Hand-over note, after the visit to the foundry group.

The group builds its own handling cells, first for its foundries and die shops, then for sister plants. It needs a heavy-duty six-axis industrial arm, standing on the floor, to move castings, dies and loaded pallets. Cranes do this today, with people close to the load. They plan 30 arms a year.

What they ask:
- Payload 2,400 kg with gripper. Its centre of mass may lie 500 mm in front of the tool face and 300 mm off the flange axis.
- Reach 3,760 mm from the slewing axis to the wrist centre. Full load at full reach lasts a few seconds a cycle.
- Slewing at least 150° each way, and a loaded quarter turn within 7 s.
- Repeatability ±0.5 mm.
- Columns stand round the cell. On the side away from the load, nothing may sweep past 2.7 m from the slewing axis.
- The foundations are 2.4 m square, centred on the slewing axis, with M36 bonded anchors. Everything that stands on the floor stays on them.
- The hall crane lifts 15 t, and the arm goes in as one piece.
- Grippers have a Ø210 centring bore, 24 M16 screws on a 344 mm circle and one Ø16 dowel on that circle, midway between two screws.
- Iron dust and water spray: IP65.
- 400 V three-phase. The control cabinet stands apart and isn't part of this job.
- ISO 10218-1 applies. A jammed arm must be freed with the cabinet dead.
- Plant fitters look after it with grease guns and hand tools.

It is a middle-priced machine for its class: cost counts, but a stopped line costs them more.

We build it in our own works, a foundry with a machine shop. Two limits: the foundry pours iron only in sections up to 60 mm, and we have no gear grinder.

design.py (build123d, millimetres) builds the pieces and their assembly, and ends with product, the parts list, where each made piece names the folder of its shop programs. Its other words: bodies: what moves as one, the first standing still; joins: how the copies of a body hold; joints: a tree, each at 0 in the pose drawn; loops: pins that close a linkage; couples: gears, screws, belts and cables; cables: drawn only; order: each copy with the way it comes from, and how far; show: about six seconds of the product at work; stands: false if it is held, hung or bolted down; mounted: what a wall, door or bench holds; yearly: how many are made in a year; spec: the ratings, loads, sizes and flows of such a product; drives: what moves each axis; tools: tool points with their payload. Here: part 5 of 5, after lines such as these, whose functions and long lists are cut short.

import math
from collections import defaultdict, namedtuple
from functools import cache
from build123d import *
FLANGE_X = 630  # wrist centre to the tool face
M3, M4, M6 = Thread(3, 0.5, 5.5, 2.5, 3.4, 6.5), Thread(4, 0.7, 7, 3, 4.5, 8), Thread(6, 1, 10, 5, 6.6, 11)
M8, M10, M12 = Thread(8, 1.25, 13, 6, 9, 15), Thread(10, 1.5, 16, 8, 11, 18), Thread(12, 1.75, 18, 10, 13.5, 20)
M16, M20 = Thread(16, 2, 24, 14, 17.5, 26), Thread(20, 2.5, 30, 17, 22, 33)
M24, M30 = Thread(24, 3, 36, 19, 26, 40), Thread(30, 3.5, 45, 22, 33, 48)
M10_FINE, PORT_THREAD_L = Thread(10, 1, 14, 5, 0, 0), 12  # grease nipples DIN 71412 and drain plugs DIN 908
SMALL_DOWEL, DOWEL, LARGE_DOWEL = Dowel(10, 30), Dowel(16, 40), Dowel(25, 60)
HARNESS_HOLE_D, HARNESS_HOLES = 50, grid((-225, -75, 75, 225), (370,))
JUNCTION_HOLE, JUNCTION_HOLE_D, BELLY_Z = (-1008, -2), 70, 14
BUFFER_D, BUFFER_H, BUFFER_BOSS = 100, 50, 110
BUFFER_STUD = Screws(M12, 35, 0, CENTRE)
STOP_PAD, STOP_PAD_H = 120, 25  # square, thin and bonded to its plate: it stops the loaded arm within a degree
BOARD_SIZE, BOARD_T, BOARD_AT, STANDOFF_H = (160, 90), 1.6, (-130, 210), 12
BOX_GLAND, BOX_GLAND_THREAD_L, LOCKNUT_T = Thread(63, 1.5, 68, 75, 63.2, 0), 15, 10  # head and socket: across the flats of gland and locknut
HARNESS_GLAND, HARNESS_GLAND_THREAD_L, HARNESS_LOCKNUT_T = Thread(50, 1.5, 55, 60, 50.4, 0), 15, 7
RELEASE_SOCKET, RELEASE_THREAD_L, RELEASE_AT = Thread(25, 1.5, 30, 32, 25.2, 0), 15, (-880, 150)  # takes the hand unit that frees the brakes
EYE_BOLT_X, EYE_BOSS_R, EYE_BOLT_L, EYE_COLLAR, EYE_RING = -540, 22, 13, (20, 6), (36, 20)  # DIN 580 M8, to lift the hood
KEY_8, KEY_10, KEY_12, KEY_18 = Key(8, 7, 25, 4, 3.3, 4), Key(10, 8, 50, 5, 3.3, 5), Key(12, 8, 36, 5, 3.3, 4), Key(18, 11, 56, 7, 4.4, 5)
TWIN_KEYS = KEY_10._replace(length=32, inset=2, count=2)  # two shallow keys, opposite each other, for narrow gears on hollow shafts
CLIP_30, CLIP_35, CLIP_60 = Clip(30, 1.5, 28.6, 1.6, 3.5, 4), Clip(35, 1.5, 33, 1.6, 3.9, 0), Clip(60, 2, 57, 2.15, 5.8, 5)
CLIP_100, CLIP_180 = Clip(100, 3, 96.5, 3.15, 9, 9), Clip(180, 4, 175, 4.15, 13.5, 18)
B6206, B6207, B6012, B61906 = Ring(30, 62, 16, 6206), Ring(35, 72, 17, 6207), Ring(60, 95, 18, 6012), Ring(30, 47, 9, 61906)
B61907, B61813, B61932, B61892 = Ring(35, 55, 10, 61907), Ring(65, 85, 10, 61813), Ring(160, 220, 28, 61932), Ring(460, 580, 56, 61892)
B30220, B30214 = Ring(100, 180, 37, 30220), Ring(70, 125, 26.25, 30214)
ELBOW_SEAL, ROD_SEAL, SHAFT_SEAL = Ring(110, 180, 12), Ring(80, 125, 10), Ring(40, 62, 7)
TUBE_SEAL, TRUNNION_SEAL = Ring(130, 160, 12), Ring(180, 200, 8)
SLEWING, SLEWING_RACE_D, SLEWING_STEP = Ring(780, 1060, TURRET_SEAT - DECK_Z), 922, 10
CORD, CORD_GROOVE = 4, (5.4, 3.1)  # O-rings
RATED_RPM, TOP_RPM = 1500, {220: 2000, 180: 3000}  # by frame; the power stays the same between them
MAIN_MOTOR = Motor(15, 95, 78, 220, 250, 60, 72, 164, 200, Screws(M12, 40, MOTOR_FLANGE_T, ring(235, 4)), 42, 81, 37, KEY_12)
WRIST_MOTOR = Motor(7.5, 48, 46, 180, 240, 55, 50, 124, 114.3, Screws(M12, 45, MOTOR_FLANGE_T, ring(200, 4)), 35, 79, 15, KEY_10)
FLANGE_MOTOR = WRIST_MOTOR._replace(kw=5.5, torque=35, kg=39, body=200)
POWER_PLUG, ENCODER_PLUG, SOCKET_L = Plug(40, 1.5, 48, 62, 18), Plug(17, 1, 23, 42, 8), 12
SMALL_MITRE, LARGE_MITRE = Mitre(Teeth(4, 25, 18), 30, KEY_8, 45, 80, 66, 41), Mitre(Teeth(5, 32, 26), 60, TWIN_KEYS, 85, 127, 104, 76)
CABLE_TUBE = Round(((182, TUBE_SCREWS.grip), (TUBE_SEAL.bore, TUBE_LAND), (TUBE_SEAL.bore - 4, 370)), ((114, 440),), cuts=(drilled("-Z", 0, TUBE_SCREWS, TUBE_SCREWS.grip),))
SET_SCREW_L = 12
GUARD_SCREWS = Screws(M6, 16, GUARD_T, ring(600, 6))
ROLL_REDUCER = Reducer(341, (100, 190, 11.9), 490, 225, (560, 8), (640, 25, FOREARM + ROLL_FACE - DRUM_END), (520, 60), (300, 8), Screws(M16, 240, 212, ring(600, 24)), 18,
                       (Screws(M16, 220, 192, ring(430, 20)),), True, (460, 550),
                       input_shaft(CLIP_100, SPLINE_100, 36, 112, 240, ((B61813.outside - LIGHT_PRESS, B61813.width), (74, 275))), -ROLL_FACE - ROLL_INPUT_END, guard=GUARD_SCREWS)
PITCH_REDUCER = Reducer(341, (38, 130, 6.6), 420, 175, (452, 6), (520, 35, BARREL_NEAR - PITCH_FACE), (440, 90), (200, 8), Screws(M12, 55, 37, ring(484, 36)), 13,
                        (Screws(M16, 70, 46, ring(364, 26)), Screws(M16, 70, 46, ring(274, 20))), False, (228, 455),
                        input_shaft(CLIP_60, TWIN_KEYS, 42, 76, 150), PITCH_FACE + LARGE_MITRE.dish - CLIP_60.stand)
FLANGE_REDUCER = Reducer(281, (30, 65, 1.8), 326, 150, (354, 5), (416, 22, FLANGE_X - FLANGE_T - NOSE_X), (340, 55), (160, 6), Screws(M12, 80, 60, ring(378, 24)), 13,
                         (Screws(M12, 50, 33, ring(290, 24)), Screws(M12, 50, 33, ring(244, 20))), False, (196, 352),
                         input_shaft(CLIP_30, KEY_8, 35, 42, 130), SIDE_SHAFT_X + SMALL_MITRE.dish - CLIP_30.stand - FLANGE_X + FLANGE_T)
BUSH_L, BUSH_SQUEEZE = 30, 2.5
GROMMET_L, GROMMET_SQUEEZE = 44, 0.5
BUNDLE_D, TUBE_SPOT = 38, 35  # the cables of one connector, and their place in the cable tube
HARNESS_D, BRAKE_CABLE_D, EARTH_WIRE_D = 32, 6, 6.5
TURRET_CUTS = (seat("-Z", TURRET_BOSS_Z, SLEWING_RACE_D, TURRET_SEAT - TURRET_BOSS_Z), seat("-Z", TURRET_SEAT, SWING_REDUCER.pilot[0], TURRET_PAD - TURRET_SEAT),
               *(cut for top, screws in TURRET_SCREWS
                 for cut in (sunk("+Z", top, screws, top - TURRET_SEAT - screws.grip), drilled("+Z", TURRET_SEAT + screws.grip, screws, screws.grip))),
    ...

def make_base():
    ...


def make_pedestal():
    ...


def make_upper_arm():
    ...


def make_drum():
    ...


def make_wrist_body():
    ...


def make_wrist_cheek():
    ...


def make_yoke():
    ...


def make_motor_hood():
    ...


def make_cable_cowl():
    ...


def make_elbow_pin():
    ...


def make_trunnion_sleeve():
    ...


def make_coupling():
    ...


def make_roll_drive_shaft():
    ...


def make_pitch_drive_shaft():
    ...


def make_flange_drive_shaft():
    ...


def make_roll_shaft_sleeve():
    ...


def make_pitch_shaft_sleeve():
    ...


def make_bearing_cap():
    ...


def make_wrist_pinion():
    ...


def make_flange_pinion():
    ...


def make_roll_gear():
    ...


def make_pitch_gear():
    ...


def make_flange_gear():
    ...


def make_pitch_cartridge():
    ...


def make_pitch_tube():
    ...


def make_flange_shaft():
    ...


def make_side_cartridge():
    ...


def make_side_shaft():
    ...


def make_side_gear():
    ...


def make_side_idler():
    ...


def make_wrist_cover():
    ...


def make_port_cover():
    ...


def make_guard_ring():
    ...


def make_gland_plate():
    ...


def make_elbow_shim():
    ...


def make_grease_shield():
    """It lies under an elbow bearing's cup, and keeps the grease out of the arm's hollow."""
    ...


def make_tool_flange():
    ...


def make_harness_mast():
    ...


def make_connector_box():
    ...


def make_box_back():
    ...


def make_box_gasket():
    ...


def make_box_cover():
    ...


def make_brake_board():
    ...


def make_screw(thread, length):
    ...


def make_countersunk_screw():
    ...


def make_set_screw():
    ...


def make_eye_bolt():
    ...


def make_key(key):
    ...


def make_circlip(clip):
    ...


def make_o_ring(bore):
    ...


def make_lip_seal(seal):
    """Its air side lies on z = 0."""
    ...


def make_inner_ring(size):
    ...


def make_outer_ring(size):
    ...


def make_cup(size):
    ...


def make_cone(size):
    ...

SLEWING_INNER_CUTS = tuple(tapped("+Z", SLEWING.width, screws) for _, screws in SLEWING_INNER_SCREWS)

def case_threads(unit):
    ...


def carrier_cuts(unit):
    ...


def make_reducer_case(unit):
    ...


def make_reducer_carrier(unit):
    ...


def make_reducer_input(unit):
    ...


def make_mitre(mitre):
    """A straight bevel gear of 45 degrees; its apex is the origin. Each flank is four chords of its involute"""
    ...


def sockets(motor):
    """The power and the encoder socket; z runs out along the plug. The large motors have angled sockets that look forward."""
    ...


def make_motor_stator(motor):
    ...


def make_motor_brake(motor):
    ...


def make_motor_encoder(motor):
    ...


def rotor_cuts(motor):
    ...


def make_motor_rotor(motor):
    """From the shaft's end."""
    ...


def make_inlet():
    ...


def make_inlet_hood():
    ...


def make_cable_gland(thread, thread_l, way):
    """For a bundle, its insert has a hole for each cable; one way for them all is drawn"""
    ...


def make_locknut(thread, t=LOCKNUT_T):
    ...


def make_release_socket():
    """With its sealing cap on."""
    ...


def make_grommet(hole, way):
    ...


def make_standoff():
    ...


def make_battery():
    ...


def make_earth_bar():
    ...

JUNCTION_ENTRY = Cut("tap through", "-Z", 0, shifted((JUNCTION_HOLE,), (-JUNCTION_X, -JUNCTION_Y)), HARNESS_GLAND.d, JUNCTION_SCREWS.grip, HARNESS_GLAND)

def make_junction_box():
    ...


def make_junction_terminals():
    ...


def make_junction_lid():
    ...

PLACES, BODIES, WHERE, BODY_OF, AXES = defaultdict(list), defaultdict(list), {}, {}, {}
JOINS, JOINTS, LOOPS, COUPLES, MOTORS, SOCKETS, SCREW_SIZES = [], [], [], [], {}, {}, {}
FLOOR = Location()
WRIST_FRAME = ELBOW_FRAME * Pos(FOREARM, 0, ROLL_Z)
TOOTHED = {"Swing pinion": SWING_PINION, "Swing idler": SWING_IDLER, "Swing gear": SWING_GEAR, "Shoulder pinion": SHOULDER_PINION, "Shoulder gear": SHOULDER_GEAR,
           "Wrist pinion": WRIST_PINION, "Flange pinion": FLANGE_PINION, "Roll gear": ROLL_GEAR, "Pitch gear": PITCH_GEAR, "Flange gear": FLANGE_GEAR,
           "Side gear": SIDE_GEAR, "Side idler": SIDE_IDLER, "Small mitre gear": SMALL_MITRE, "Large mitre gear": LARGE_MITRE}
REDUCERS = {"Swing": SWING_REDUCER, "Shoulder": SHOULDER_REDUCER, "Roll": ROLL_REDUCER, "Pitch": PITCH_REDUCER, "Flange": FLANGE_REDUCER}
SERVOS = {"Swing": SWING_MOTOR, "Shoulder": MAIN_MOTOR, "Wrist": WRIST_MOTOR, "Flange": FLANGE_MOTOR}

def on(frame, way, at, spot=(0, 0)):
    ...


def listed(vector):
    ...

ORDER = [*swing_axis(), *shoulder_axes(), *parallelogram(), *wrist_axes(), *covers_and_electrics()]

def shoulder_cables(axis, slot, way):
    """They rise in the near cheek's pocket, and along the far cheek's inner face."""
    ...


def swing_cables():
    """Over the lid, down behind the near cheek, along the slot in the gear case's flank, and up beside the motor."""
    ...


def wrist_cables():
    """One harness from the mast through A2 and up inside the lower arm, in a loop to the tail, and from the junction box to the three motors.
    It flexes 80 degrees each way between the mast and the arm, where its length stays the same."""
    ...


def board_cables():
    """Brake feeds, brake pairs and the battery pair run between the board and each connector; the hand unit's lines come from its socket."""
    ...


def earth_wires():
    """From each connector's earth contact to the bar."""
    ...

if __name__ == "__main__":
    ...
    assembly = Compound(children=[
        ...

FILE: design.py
        *[at * make_elbow_pin() for at in PLACES["Elbow pin"]],  # Elbow pin
        *[at * make_cup(B30220) for at in PLACES["Bearing 30220 outer ring"]],  # Bearing 30220 outer ring
        *[at * make_cone(B30220) for at in PLACES["Bearing 30220 inner ring"]],  # Bearing 30220 inner ring
        *[at * make_elbow_shim() for at in PLACES["Elbow shim"]],  # Elbow shim
        *[at * make_grease_shield() for at in PLACES["Grease shield"]],  # Grease shield
        *[at * make_lip_seal(ELBOW_SEAL) for at in PLACES["Lip seal 110x180"]],  # Lip seal 110x180
        *[at * make_upper_arm() for at in PLACES["Upper arm"]],  # Upper arm
        *[at * make_pitch_tube() for at in PLACES["Pitch tube"]],  # Pitch tube
        *[at * make_flange_shaft() for at in PLACES["Flange shaft"]],  # Flange shaft
        *[at * make_mitre(LARGE_MITRE) for at in PLACES["Large mitre gear"]],  # Large mitre gear
        *[at * make_pitch_gear() for at in PLACES["Pitch gear"]],  # Pitch gear
        *[at * make_mitre(SMALL_MITRE) for at in PLACES["Small mitre gear"]],  # Small mitre gear
        *[at * make_key(KEY_8) for at in PLACES["Key 8x25"]],  # Key 8x25
        *[at * make_flange_gear() for at in PLACES["Flange gear"]],  # Flange gear
        *[at * make_pitch_cartridge() for at in PLACES["Pitch cartridge"]],  # Pitch cartridge
        *[at * make_outer_ring(B6012) for at in PLACES["Bearing 6012 outer ring"]],  # Bearing 6012 outer ring
        *[at * make_inner_ring(B6012) for at in PLACES["Bearing 6012 inner ring"]],  # Bearing 6012 inner ring
        *[at * make_outer_ring(B61906) for at in PLACES["Bearing 61906 outer ring"]],  # Bearing 61906 outer ring
        *[at * make_inner_ring(B61906) for at in PLACES["Bearing 61906 inner ring"]],  # Bearing 61906 inner ring
        *[at * make_reducer_case(ROLL_REDUCER) for at in PLACES["Roll reducer case"]],  # Roll reducer case
        *[at * make_reducer_carrier(ROLL_REDUCER) for at in PLACES["Roll reducer carrier"]],  # Roll reducer carrier
        *[at * make_reducer_input(ROLL_REDUCER) for at in PLACES["Roll reducer input"]],  # Roll reducer input
        *[at * make_o_ring(460) for at in PLACES["O-ring 460"]],  # O-ring 460
        *[at * make_o_ring(550) for at in PLACES["O-ring 550"]],  # O-ring 550
        *[at * make_roll_gear() for at in PLACES["Roll gear"]],  # Roll gear
        *[at * make_circlip(CLIP_100) for at in PLACES["Circlip 100"]],  # Circlip 100
        *[at * make_outer_ring(B61813) for at in PLACES["Bearing 61813 outer ring"]],  # Bearing 61813 outer ring
        *[at * make_inner_ring(B61813) for at in PLACES["Bearing 61813 inner ring"]],  # Bearing 61813 inner ring
        *[at * make_roll_drive_shaft() for at in PLACES["Roll drive shaft"]],  # Roll drive shaft
        *[at * make_wrist_pinion() for at in PLACES["Wrist pinion"]],  # Wrist pinion
        *[at * make_coupling() for at in PLACES["Coupling"]],  # Coupling
        *[at * make_motor_stator(WRIST_MOTOR) for at in PLACES["Wrist motor stator"]],  # Wrist motor stator
        *[at * make_motor_brake(WRIST_MOTOR) for at in PLACES["Wrist motor brake"]],  # Wrist motor brake
        *[at * make_motor_encoder(WRIST_MOTOR) for at in PLACES["Wrist motor encoder"]],  # Wrist motor encoder
        *[at * make_motor_rotor(WRIST_MOTOR) for at in PLACES["Wrist motor rotor"]],  # Wrist motor rotor
        *[at * make_key(KEY_10) for at in PLACES["Key 10x50"]],  # Key 10x50
        *[at * make_lip_seal(SHAFT_SEAL) for at in PLACES["Lip seal 40x62"]],  # Lip seal 40x62
        *[at * make_outer_ring(B6207) for at in PLACES["Bearing 6207 outer ring"]],  # Bearing 6207 outer ring
        *[at * make_inner_ring(B6207) for at in PLACES["Bearing 6207 inner ring"]],  # Bearing 6207 inner ring
        *[at * make_circlip(CLIP_35) for at in PLACES["Circlip 35"]],  # Circlip 35
        *[at * make_roll_shaft_sleeve() for at in PLACES["Roll shaft sleeve"]],  # Roll shaft sleeve
        *[at * make_pitch_shaft_sleeve() for at in PLACES["Pitch shaft sleeve"]],  # Pitch shaft sleeve
        *[at * make_bearing_cap() for at in PLACES["Bearing cap"]],  # Bearing cap
        *[at * make_outer_ring(B61907) for at in PLACES["Bearing 61907 outer ring"]],  # Bearing 61907 outer ring
        *[at * make_inner_ring(B61907) for at in PLACES["Bearing 61907 inner ring"]],  # Bearing 61907 inner ring
        *[at * make_set_screw() for at in PLACES["Set screw"]],  # Set screw
        *[at * make_pitch_drive_shaft() for at in PLACES["Pitch drive shaft"]],  # Pitch drive shaft
        *[at * make_flange_drive_shaft() for at in PLACES["Flange drive shaft"]],  # Flange drive shaft
        *[at * make_flange_pinion() for at in PLACES["Flange pinion"]],  # Flange pinion
        *[at * make_motor_stator(FLANGE_MOTOR) for at in PLACES["Flange motor stator"]],  # Flange motor stator
        *[at * make_motor_brake(FLANGE_MOTOR) for at in PLACES["Flange motor brake"]],  # Flange motor brake
        *[at * make_motor_encoder(FLANGE_MOTOR) for at in PLACES["Flange motor encoder"]],  # Flange motor encoder
        *[at * make_motor_rotor(FLANGE_MOTOR) for at in PLACES["Flange motor rotor"]],  # Flange motor rotor
        *[at * make_drum() for at in PLACES["Drum"]],  # Drum
        *[at * make_wrist_body() for at in PLACES["Wrist body"]],  # Wrist body
        *[at * make_reducer_case(PITCH_REDUCER) for at in PLACES["Pitch reducer case"]],  # Pitch reducer case
        *[at * make_reducer_carrier(PITCH_REDUCER) for at in PLACES["Pitch reducer carrier"]],  # Pitch reducer carrier
        *[at * make_reducer_input(PITCH_REDUCER) for at in PLACES["Pitch reducer input"]],  # Pitch reducer input
        *[at * make_o_ring(228) for at in PLACES["O-ring 228"]],  # O-ring 228
        *[at * make_o_ring(455) for at in PLACES["O-ring 455"]],  # O-ring 455
        *[at * make_wrist_cheek() for at in PLACES["Wrist cheek"]],  # Wrist cheek
        *[at * make_trunnion_sleeve() for at in PLACES["Trunnion sleeve"]],  # Trunnion sleeve
        *[at * make_lip_seal(TRUNNION_SEAL) for at in PLACES["Lip seal 180x200"]],  # Lip seal 180x200
        *[at * make_outer_ring(B61932) for at in PLACES["Bearing 61932 outer ring"]],  # Bearing 61932 outer ring
        *[at * make_inner_ring(B61932) for at in PLACES["Bearing 61932 inner ring"]],  # Bearing 61932 inner ring
        *[at * make_yoke() for at in PLACES["Yoke"]],  # Yoke
        *[at * make_side_shaft() for at in PLACES["Side shaft"]],  # Side shaft
        *[at * make_side_gear() for at in PLACES["Side gear"]],  # Side gear
        *[at * make_side_cartridge() for at in PLACES["Side cartridge"]],  # Side cartridge
        *[at * make_side_idler() for at in PLACES["Side idler"]],  # Side idler
        *[at * make_reducer_case(FLANGE_REDUCER) for at in PLACES["Flange reducer case"]],  # Flange reducer case
        *[at * make_reducer_carrier(FLANGE_REDUCER) for at in PLACES["Flange reducer carrier"]],  # Flange reducer carrier
        *[at * make_reducer_input(FLANGE_REDUCER) for at in PLACES["Flange reducer input"]],  # Flange reducer input
        *[at * make_o_ring(196) for at in PLACES["O-ring 196"]],  # O-ring 196
        *[at * make_o_ring(352) for at in PLACES["O-ring 352"]],  # O-ring 352
        *[at * make_wrist_cover() for at in PLACES["Wrist cover"]],  # Wrist cover
        *[at * make_tool_flange() for at in PLACES["Tool flange"]],  # Tool flange
        *[at * make_junction_box() for at in PLACES["Junction box body"]],  # Junction box body
        *[at * make_junction_terminals() for at in PLACES["Junction box terminals"]],  # Junction box terminals
        *[at * make_junction_lid() for at in PLACES["Junction box lid"]],  # Junction box lid
        *[at * make_pedestal() for at in PLACES["Pedestal"]],  # Pedestal
        *[at * make_base() for at in PLACES["Base"]],  # Base
        *[at * make_connector_box() for at in PLACES["Connector box"]],  # Connector box
        *[at * make_box_back() for at in PLACES["Box back"]],  # Box back
        *[at * make_box_gasket() for at in PLACES["Box gasket"]],  # Box gasket
        *[at * make_port_cover() for at in PLACES["Port cover"]],  # Port cover
        *[at * make_motor_hood() for at in PLACES["Motor hood"]],  # Motor hood
        *[at * make_eye_bolt() for at in PLACES["Eye bolt"]],  # Eye bolt
        *[at * make_cable_cowl() for at in PLACES["Cable cowl"]],  # Cable cowl
        *[at * make_guard_ring() for at in PLACES["Guard ring"]],  # Guard ring
        *[at * make_harness_mast() for at in PLACES["Harness mast"]],  # Harness mast
        *[at * make_gland_plate() for at in PLACES["Gland plate"]],  # Gland plate
        *[at * make_locknut(HARNESS_GLAND, HARNESS_LOCKNUT_T) for at in PLACES["Harness locknut"]],  # Harness locknut
        *[at * make_cable_gland(BOX_GLAND, BOX_GLAND_THREAD_L, BUNDLE_D) for at in PLACES["Cable gland"]],  # Cable gland
        *[at * make_locknut(BOX_GLAND) for at in PLACES["Gland locknut"]],  # Gland locknut
        *[at * make_cable_gland(HARNESS_GLAND, HARNESS_GLAND_THREAD_L, HARNESS_D) for at in PLACES["Harness gland"]],  # Harness gland
        *[at * make_grommet(HARNESS_HOLE_D, BUNDLE_D) for at in PLACES["Grommet 50"]],  # Grommet 50
        *[at * make_grommet(JUNCTION_HOLE_D, HARNESS_D) for at in PLACES["Grommet 70"]],  # Grommet 70
        *[at * make_release_socket() for at in PLACES["Release socket"]],  # Release socket
        *[at * make_locknut(RELEASE_SOCKET) for at in PLACES["Socket locknut"]],  # Socket locknut
        *[at * make_standoff() for at in PLACES["Standoff"]],  # Standoff
        *[at * make_brake_board() for at in PLACES["Brake release board"]],  # Brake release board
        *[at * make_battery() for at in PLACES["Encoder battery"]],  # Encoder battery
        *[at * make_earth_bar() for at in PLACES["Earth bar"]],  # Earth bar
        *[at * make_inlet() for at in PLACES["Base connector"]],  # Base connector
        *[at * make_inlet_hood() for at in PLACES["Base connector hood"]],  # Base connector hood
        *[at * make_box_cover() for at in PLACES["Box cover"]],  # Box cover
        *[at * make_screw(M20, 60) for at in PLACES["Screw M20x60"]],  # Screw M20x60
        *[at * make_screw(M16, 80) for at in PLACES["Screw M16x80"]],  # Screw M16x80
        *[at * make_screw(M20, 90) for at in PLACES["Screw M20x90"]],  # Screw M20x90
        *[at * make_screw(M12, 35) for at in PLACES["Screw M12x35"]],  # Screw M12x35
        *[at * make_screw(M8, 40) for at in PLACES["Screw M8x40"]],  # Screw M8x40
        *[at * make_screw(M8, 25) for at in PLACES["Screw M8x25"]],  # Screw M8x25
        *[at * make_screw(M12, 40) for at in PLACES["Screw M12x40"]],  # Screw M12x40
        *[at * make_screw(M16, 35) for at in PLACES["Screw M16x35"]],  # Screw M16x35
        *[at * make_screw(M30, 220) for at in PLACES["Screw M30x220"]],  # Screw M30x220
        *[at * make_screw(M20, 110) for at in PLACES["Screw M20x110"]],  # Screw M20x110
        *[at * make_screw(M20, 130) for at in PLACES["Screw M20x130"]],  # Screw M20x130
        *[at * make_screw(M8, 30) for at in PLACES["Screw M8x30"]],  # Screw M8x30
        *[at * make_screw(M6, 20) for at in PLACES["Screw M6x20"]],  # Screw M6x20
        *[at * make_screw(M16, 220) for at in PLACES["Screw M16x220"]],  # Screw M16x220
        *[at * make_screw(M12, 45) for at in PLACES["Screw M12x45"]],  # Screw M12x45
        *[at * make_screw(M16, 240) for at in PLACES["Screw M16x240"]],  # Screw M16x240
        *[at * make_screw(M12, 55) for at in PLACES["Screw M12x55"]],  # Screw M12x55
        *[at * make_screw(M16, 45) for at in PLACES["Screw M16x45"]],  # Screw M16x45
        *[at * make_screw(M16, 70) for at in PLACES["Screw M16x70"]],  # Screw M16x70
        *[at * make_screw(M12, 80) for at in PLACES["Screw M12x80"]],  # Screw M12x80
        *[at * make_screw(M12, 50) for at in PLACES["Screw M12x50"]],  # Screw M12x50
        *[at * make_screw(M12, 150) for at in PLACES["Screw M12x150"]],  # Screw M12x150
        *[at * make_screw(M8, 20) for at in PLACES["Screw M8x20"]],  # Screw M8x20
        *[at * make_screw(M6, 16) for at in PLACES["Screw M6x16"]],  # Screw M6x16
        *[at * make_countersunk_screw() for at in PLACES["Countersunk screw"]],  # Countersunk screw
        *[at * make_screw(M10, 20) for at in PLACES["Screw M10x20"]],  # Screw M10x20
        *[at * make_screw(M3, 6) for at in PLACES["Screw M3x6"]],  # Screw M3x6
        *[at * make_screw(M4, 8) for at in PLACES["Screw M4x8"]],  # Screw M4x8
        *[at * make_screw(M4, 16) for at in PLACES["Screw M4x16"]],  # Screw M4x16
        *[at * make_screw(M4, 10) for at in PLACES["Screw M4x10"]],  # Screw M4x10
    ])


def made(material, finish, *names):
    return {name: {"folder": name.lower().replace(" ", "_"), "material": material, "finish": finish} for name in names}


def bought(name, material, finish, grams, *threads, **more):
    return {"bought": name, "material": material, "finish": finish, "grams": round(grams, 1), **({"threads": list(threads)} if threads else {}), **more}


def thread_at(at, d, pitch, depth, male=False):
    return {"male": male, "d": d, "pitch": pitch, "from": listed(at.position), "to": listed((at * Pos(0, 0, depth)).position)}


def threads_of(cuts):
    return [thread_at(on(FLOOR, cut.way, cut.at, spot), cut.d, cut.thread.pitch, -cut.depth) for cut in cuts if cut.thread for spot in cut.spots]


def ring_grams(size, fill):
    return fill * 7.85e-3 * math.pi / 4 * (size.outside ** 2 - size.bore ** 2) * size.width


def motor_pieces(kind, motor):
    name = f"AC servo motor, frame {motor.frame}, 400 V, {motor.kw} kW, {motor.torque} N m to {RATED_RPM} rpm, {TOP_RPM[motor.frame]} rpm at most, with 24 V spring brake and absolute encoder"
    power, signal = (thread_at(at, plug.thread, plug.pitch, SOCKET_L, True) for at, plug in zip(sockets(motor), (POWER_PLUG, ENCODER_PLUG)))
    on_brake, on_cap = ([power], [signal]) if motor.frame == MAIN_MOTOR.frame else ([], [power, signal])
    return {f"{kind} motor stator": bought(name, "steel", BLACK, 600 * motor.kg), f"{kind} motor rotor": bought(name, "steel", STEEL, 250 * motor.kg, *threads_of(rotor_cuts(motor))),
            f"{kind} motor brake": bought(name, "steel", BLACK, 125 * motor.kg, *on_brake), f"{kind} motor encoder": bought(name, "aluminium", BLACK, 25 * motor.kg, *on_cap)}


def reducer_pieces(kind, unit):
    name = f"RV cycloidal reducer {unit.flange[0]}, ratio {unit.ratio}, " + ("with main bearings and seal" if unit.bearings else "component set with seal, no main bearings")
    return {f"{kind} reducer case": bought(name, "steel", ORANGE, 1000 * unit.kg[0], *threads_of(case_threads(unit))), f"{kind} reducer input": bought(name, "steel", STEEL, 1000 * unit.kg[2]),
            f"{kind} reducer carrier": bought(name, "steel", ORANGE, 1000 * unit.kg[1], *threads_of(carrier_cuts(unit)))}


ORANGE, BLACK, STEEL, RUBBER = "#e07818 paint", "black paint", "ground steel", "black rubber"
SLEWING_NAME = f"crossed roller slewing bearing {SLEWING.bore} x {SLEWING.outside} x {SLEWING.width}, sealed"
INLET_NAME, JUNCTION_NAME = "heavy-duty connector 24B, modular, 690 V 70 A and signal, side-entry hood M40, IP65", "die-cast junction box 128 x 148 x 120 with terminals and glands, IP67"
BUFFER_NAME = f"solid polyurethane stop buffer {BUFFER_D} x {BUFFER_H}, 95 Shore A, stud M12"
STOP_PAD_NAME = f"solid polyurethane stop pad {STOP_PAD} x {STOP_PAD} x {STOP_PAD_H}, 95 Shore A, bonded on a steel plate, for two M10"
BEARING_WORDS = {B61892: ", sealed, greased for life", B6206: ", C3", B6207: ", C3", B61907: ", C3", B61813: ", C3"}  # C3 leaves play with both rings tight
RATED = {"A1": 48000, "A2": 126000, "A3": 126000, "A4": 35000, "A5": 35000, "A6": 11000}  # N m: the motors' torque through the gearing, at 75 to 78%
SPEED = {"A1": 20, "A2": 14, "A3": 14, "A4": 18, "A5": 18, "A6": 40}

product = {
    "name": "Heavy-duty six-axis industrial arm, 2,400 kg",
    "yearly": 30,
    "pieces": {
        **made("ductile iron", ORANGE, "Gear case", "Shoulder cover"),
        # The foundry pours iron only to a wall of 60, so the castings with heavier sections are steel
        **made("cast steel", BLACK, "Base", "Counterweight"),
        **made("cast steel", ORANGE, "Pedestal", "Turret", "Lower arm", "Crank", "Rod", "Upper arm", "Drum", "Wrist body", "Wrist cheek", "Yoke"),
        **made("structural steel S355", ORANGE, "Gear case lid", "Wrist cover", "Port cover", "Gland plate", "Guard ring"),
        **made("structural steel S355", "blackened steel", "Stop pin"),
        **made("steel C45", "blackened steel", "Cable tube"),
        **made("alloy steel 42CrMo4", ORANGE, "Tool flange", "Rod pin", "Rod cap"),
        **made("alloy steel 42CrMo4", "blackened steel", "Elbow pin", "Stretch sleeve"),
        **made("alloy steel 42CrMo4", "steel", "Idler pin", "Swing idler pin", "Roll drive shaft", "Pitch drive shaft", "Flange drive shaft", "Pitch tube", "Flange shaft", "Side shaft"),
        **made("steel C45", "steel", "Coupling", "Pitch cartridge", "Side cartridge", "Roll shaft sleeve", "Pitch shaft sleeve", "Bearing cap", "Rod spacer", "Trunnion sleeve"),
        **made("case-hardening steel 16MnCr5", "steel", *(name for name in TOOTHED if "mitre" not in name)),
        **made("mild steel S235", BLACK, "Connector box", "Box back", "Box cover", "Harness mast"),
        **made("rubber EPDM", RUBBER, "Box gasket"),
        **made("steel DC01", "steel", "Elbow shim", "Grease shield"),
        **made("aluminium A356", ORANGE, "Motor hood"),
        **made("PA12", "black plastic", "Cable cowl"),
        **made("FR4", "green plastic", "Brake release board"),
        **{name: piece for kind, motor in SERVOS.items() for name, piece in motor_pieces(kind, motor).items()},
        **{name: piece for kind, unit in REDUCERS.items() for name, piece in reducer_pieces(kind, unit).items()},
        "Slewing ring outer race": bought(SLEWING_NAME, "alloy steel 42CrMo4", STEEL, 118000),
        "Slewing ring inner race": bought(SLEWING_NAME, "alloy steel 42CrMo4", STEEL, 122000, *threads_of(SLEWING_INNER_CUTS)),
        **{f"Bearing {size.number} {part} ring": bought(f"{kind} bearing {size.number}, {size.bore} x {size.outside} x {size.width}" + BEARING_WORDS.get(size, ""), "bearing steel 100Cr6", STEEL, ring_grams(size, fill))
           for kind, fill, sizes in (("deep groove ball", 0.34, (B6206, B6207, B6012, B61906, B61907, B61813, B61932, B61892)), ("taper roller", 0.36, (B30220, B30214)))
           for size in sizes for part in ("outer", "inner")},
        **{f"Lip seal {size.bore}x{size.outside}": bought(f"rotary shaft seal {size.bore} x {size.outside} x {size.width}, type A, fkm", "rubber", RUBBER, ring_grams(size, 0.2))
           for size in (ELBOW_SEAL, ROD_SEAL, SHAFT_SEAL, TUBE_SEAL, TRUNNION_SEAL)},
        **{f"O-ring {bore}": {"bought": f"ORING {bore}x{CORD}"} for bore in (MAIN_MOTOR.pilot + CORD, *(bore for unit in REDUCERS.values() for bore in unit.rings))},
        **{f"{word} mitre gear": bought(f"mitre gear, module {mitre.teeth.module}, {mitre.teeth.count} teeth, case-hardened and ground, bore {mitre.bore} with {mitre.key.count} keyway(s)",
                                        "case-hardening steel 16MnCr5", STEEL, grams) for word, mitre, grams in (("Small", SMALL_MITRE, 1300), ("Large", LARGE_MITRE, 4600))},
        **{f"Key {key.width}x{key.length}": bought(f"round-ended feather key {key.width} x {key.height} x {key.length} to DIN 6885", "steel C45", "steel", 7.4e-3 * key.width * key.height * key.length)
           for key in (KEY_8, KEY_10, TWIN_KEYS, KEY_12, KEY_18)},
        **{f"Circlip {clip.d}": bought(f"shaft circlip DIN 471 {clip.d} x {clip.t}, groove {clip.groove} x {clip.slot}", "spring steel", "blackened steel", 0.021 * clip.d * clip.band * clip.t, flexible=clip.t < 3)
           for clip in (CLIP_30, CLIP_35, CLIP_60, CLIP_100, CLIP_180)},
        **{name: {"bought": f"ISO4762 M{thread.d}x{length}", "finish": "blackened steel"} for name, (thread, length) in SCREW_SIZES.items() if thread != M30},
        "Screw M30x220": bought("hexagon socket head cap screw DIN 912 M30 x 220, class 12.9", "steel", "blackened steel", 1480, thread_at(Pos(0, 0, -148), M30.d, M30.pitch, -72, True)),
        "Set screw": {"bought": f"ISO4026 M8x{SET_SCREW_L}", "finish": "blackened steel"},
        **{f"Dowel {size.d}x{size.length}": {"bought": f"ISO2338 {size.d}x{size.length}"} for size in (SMALL_DOWEL, DOWEL, LARGE_DOWEL)},
        "Countersunk screw": {"bought": f"ISO10642 M{GUARD_SCREWS.thread.d}x{GUARD_SCREWS.length}", "finish": ORANGE},
        "Eye bolt": bought("eye bolt DIN580 M8, 140 kg, steel C15E", "steel", "blackened steel", 55, thread_at(FLOOR, M8.d, M8.pitch, -EYE_BOLT_L, True)),
        "Pinion washer": bought("large washer ISO7093 M16, 50 x 3, zinc steel", "mild steel", "zinc steel", 41),
        "Grease nipple": bought("grease nipple M10x1, DIN 71412 A, straight", "steel", "zinc steel", 6, thread_at(FLOOR, M10_FINE.d, M10_FINE.pitch, -5.5, True)),
        "Drain plug": bought("screw plug DIN908 M10x1, steel, hexagon socket 5", "steel", "zinc steel", 7, thread_at(FLOOR, M10_FINE.d, M10_FINE.pitch, -8, True)),
        "Buffer plate": bought(BUFFER_NAME, "steel", "zinc steel", 215, thread_at(FLOOR, M12.d, M12.pitch, -BUFFER_STUD.length, True)),
        "Buffer": bought(BUFFER_NAME, "TPU", RUBBER, 430),
        "Stop pad plate": bought(STOP_PAD_NAME, "steel", "zinc steel", 555),
        "Stop pad": bought(STOP_PAD_NAME, "TPU", RUBBER, 335),
        "Relief valve": bought("grease pressure relief valve M10x1, opens at 0.1 to 0.3 bar", "steel", "zinc steel", 9, thread_at(FLOOR, M10_FINE.d, M10_FINE.pitch, -5.5, True)),
        "Power plug": bought("circular power plug M40, keyed, 630 V 70 A, with brake and thermistor pins", "zinc", BLACK, 310, thread_at(FLOOR, POWER_PLUG.thread, POWER_PLUG.pitch, SOCKET_L + 2)),
        "Encoder plug": bought("circular signal plug M17, keyed, 12 pins", "zinc", BLACK, 55, thread_at(FLOOR, ENCODER_PLUG.thread, ENCODER_PLUG.pitch, SOCKET_L + 2)),
        "Base connector": bought(INLET_NAME, "aluminium", BLACK, 380),
        "Base connector hood": bought(INLET_NAME, "aluminium", BLACK, 560),
        "Junction box body": bought(JUNCTION_NAME, "aluminium", BLACK, 860, *threads_of([JUNCTION_ENTRY])),
        "Junction box terminals": bought(JUNCTION_NAME, "PA6", "grey plastic", 300),
        "Junction box lid": bought(JUNCTION_NAME, "aluminium", BLACK, 310),
        "Cable gland": bought("cable gland M63 x 1.5, nylon, with sealing ring and multi-hole insert, IP68", "PA6", "black plastic", 150,
                              thread_at(FLOOR, BOX_GLAND.d, BOX_GLAND.pitch, -BOX_GLAND_THREAD_L, True)),
        "Gland locknut": bought("locknut M63 x 1.5, nylon", "PA6", "black plastic", 21, thread_at(FLOOR, BOX_GLAND.d, BOX_GLAND.pitch, LOCKNUT_T)),
        "Harness gland": bought("cable gland M50 x 1.5, nickel-plated brass, with strain relief, for 27 to 35 mm, IP68", "brass", "nickel", 390,
                                thread_at(FLOOR, HARNESS_GLAND.d, HARNESS_GLAND.pitch, -HARNESS_GLAND_THREAD_L, True)),
        "Harness locknut": bought("locknut M50 x 1.5, nickel-plated brass", "brass", "nickel", 68, thread_at(FLOOR, HARNESS_GLAND.d, HARNESS_GLAND.pitch, HARNESS_LOCKNUT_T)),
        **{f"Grommet {hole}": bought(f"slit rubber cable grommet for a {hole} mm hole, bore {way}, {GROMMET_L} long", "rubber", RUBBER, grams)
           for hole, way, grams in ((HARNESS_HOLE_D, BUNDLE_D, 46), (JUNCTION_HOLE_D, HARNESS_D, 160))},
        "Release socket": bought("circular panel socket M25, keyed, 9 poles, 24 V 10 A, with sealing cap, IP67", "zinc", BLACK, 70,
                                 thread_at(FLOOR, RELEASE_SOCKET.d, RELEASE_SOCKET.pitch, -RELEASE_THREAD_L, True)),
        "Socket locknut": bought("locknut M25 x 1.5, nylon", "PA6", "black plastic", 4, thread_at(FLOOR, RELEASE_SOCKET.d, RELEASE_SOCKET.pitch, LOCKNUT_T)),
        "Cable bush": bought(f"slit rubber cable bush for a {CABLE_TUBE.inside[0][0]} mm bore, {BUSH_L} long, four ways", "rubber", RUBBER, 235),
        "Standoff": bought("male-female hexagon standoff M3 x 12 + 6, 5.5 across flats, brass", "brass", "brass", 2.7,
                           thread_at(FLOOR, M3.d, M3.pitch, -6, True), thread_at(Pos(0, 0, STANDOFF_H), M3.d, M3.pitch, -6)),
        "Earth bar": bought("earth terminal bar, brass, 12 x 12 x 104, four ways of 16 mm2, two M4 fixings", "brass", "brass", 120),
        "Encoder battery": bought("encoder backup battery pack, 3.6 V 17 Ah, primary cells with fuse, in a holder", "ABS", "black plastic", 190),
    },
    "bodies": dict(BODIES),
    # A dowel is m6 in H7 holes, and the shafts' bearings are k5. Taper bearings' cones and the rings in the cartridges are push fits, held by shoulders.
    # Screws are class 12.9 on bare, degreased faces, with thread locker that also seals those which reach a grease chamber. Gear case, lid, cable tube, drum and
    # wrist cover lie on flange sealant; port covers, gland plates and junction box on a bead of silicone. Neither is listed
    "joins": JOINS,
    # The ranges of A2 and A3 depend on each other: the controller keeps A3 - A2 between -60 and 55 degrees. Each is listed with its two extremes
    "joints": JOINTS,
    "loops": LOOPS,
    "couples": COUPLES,
    # A2 and A3 each have two motors, of which one is named; the A6 motor turns with A4 as well as with A5
    "drives": [{"joint": axis, "by": list(MOTORS.get(f"{axis} motor") or MOTORS[f"{axis} motor 1"]), "rated": RATED[axis], "peak": 2 * RATED[axis], "speed": SPEED[axis], "brake": True,
                **({"with": f"A{int(axis[1]) - 1}"} if axis in ("A5", "A6") else {})} for axis in RATED],
    "tools": [{"on": "Tool flange-1", "at": listed((WRIST_FRAME * Pos(FLANGE_X, 0, 0)).position), "payload_kg": 2400}],
    # The cabinet stands apart. It holds main switch, fuses, drives and the two-channel stop circuit, which takes away their torque and the brakes' 24 V.
    # Rail             Source                          Load
    # 400 V 3~, 35 A   A1 drive, connector 2           A1 motor, 18 kW, 70 A peak; power cable 4 x 10 mm2
    # 400 V 3~, 29 A   two A2 drives, connector 1      A2 motors 1 and 2, 15 kW, 58 A peak each; for each a power cable 4 x 10 mm2 and contacts of its own
    # 400 V 3~, 29 A   two A3 drives, connector 4      A3 motors 1 and 2, likewise
    # 400 V 3~, 15 A   A4, A5, A6 drives, connector 3  wrist harness to the junction box; from there a power cable to each motor, 30 A peak (A6: 22 A)
    # earth            cabinet, each connector         each motor, by a core of its power cable; box and base, by the earth bar and 10 mm2 wires, on bare lands
    # 24 V, 2.4 A each each drive's two brake contacts  that axis's brakes (1.2 A a large motor, 0.9 A a wrist motor), through the board and a pair in the power cable; no volts, no release
    # 24 V, 10 A       hand unit with its own battery   the same brakes, one axis a button, by the socket on the box and the board's fuse and diodes; its lead lets the operator stand clear
    # 5 V, 0.2 A each  each drive                      absolute encoder and winding thermistor, by the encoder cable
    # 3.6 V            battery in the connector box    the encoders' turn counters, through the board and the encoder cables
    "cables": [*swing_cables(), *shoulder_cables("A2", 0, -1), *shoulder_cables("A3", 3, 1), *wrist_cables(), *board_cables(), *earth_wires()],
    "order": ORDER,
    "show": [{"move": {"A1": -35, "A2": 48, "A3": 38, "A5": 52}, "seconds": 1.6},
             {"move": {"A2": 5, "A3": 0, "A5": 90}, "seconds": 1.2},
             {"move": {"A1": 60, "A6": 200}, "seconds": 1.4},
             {"move": {"A2": 35, "A3": 10, "A4": 90, "A5": -45}, "seconds": 1.2},
             {"move": {"A1": 0, "A2": 0, "A3": 0, "A4": 0, "A5": 0, "A6": 0}, "seconds": 1.6}],
    "stands": False,  # sixteen M36 anchors hold it
    "mounted": ["Base-1"],
    "spec": {"grams": 13.2e6, "volts": 400, "ip": 65},
}
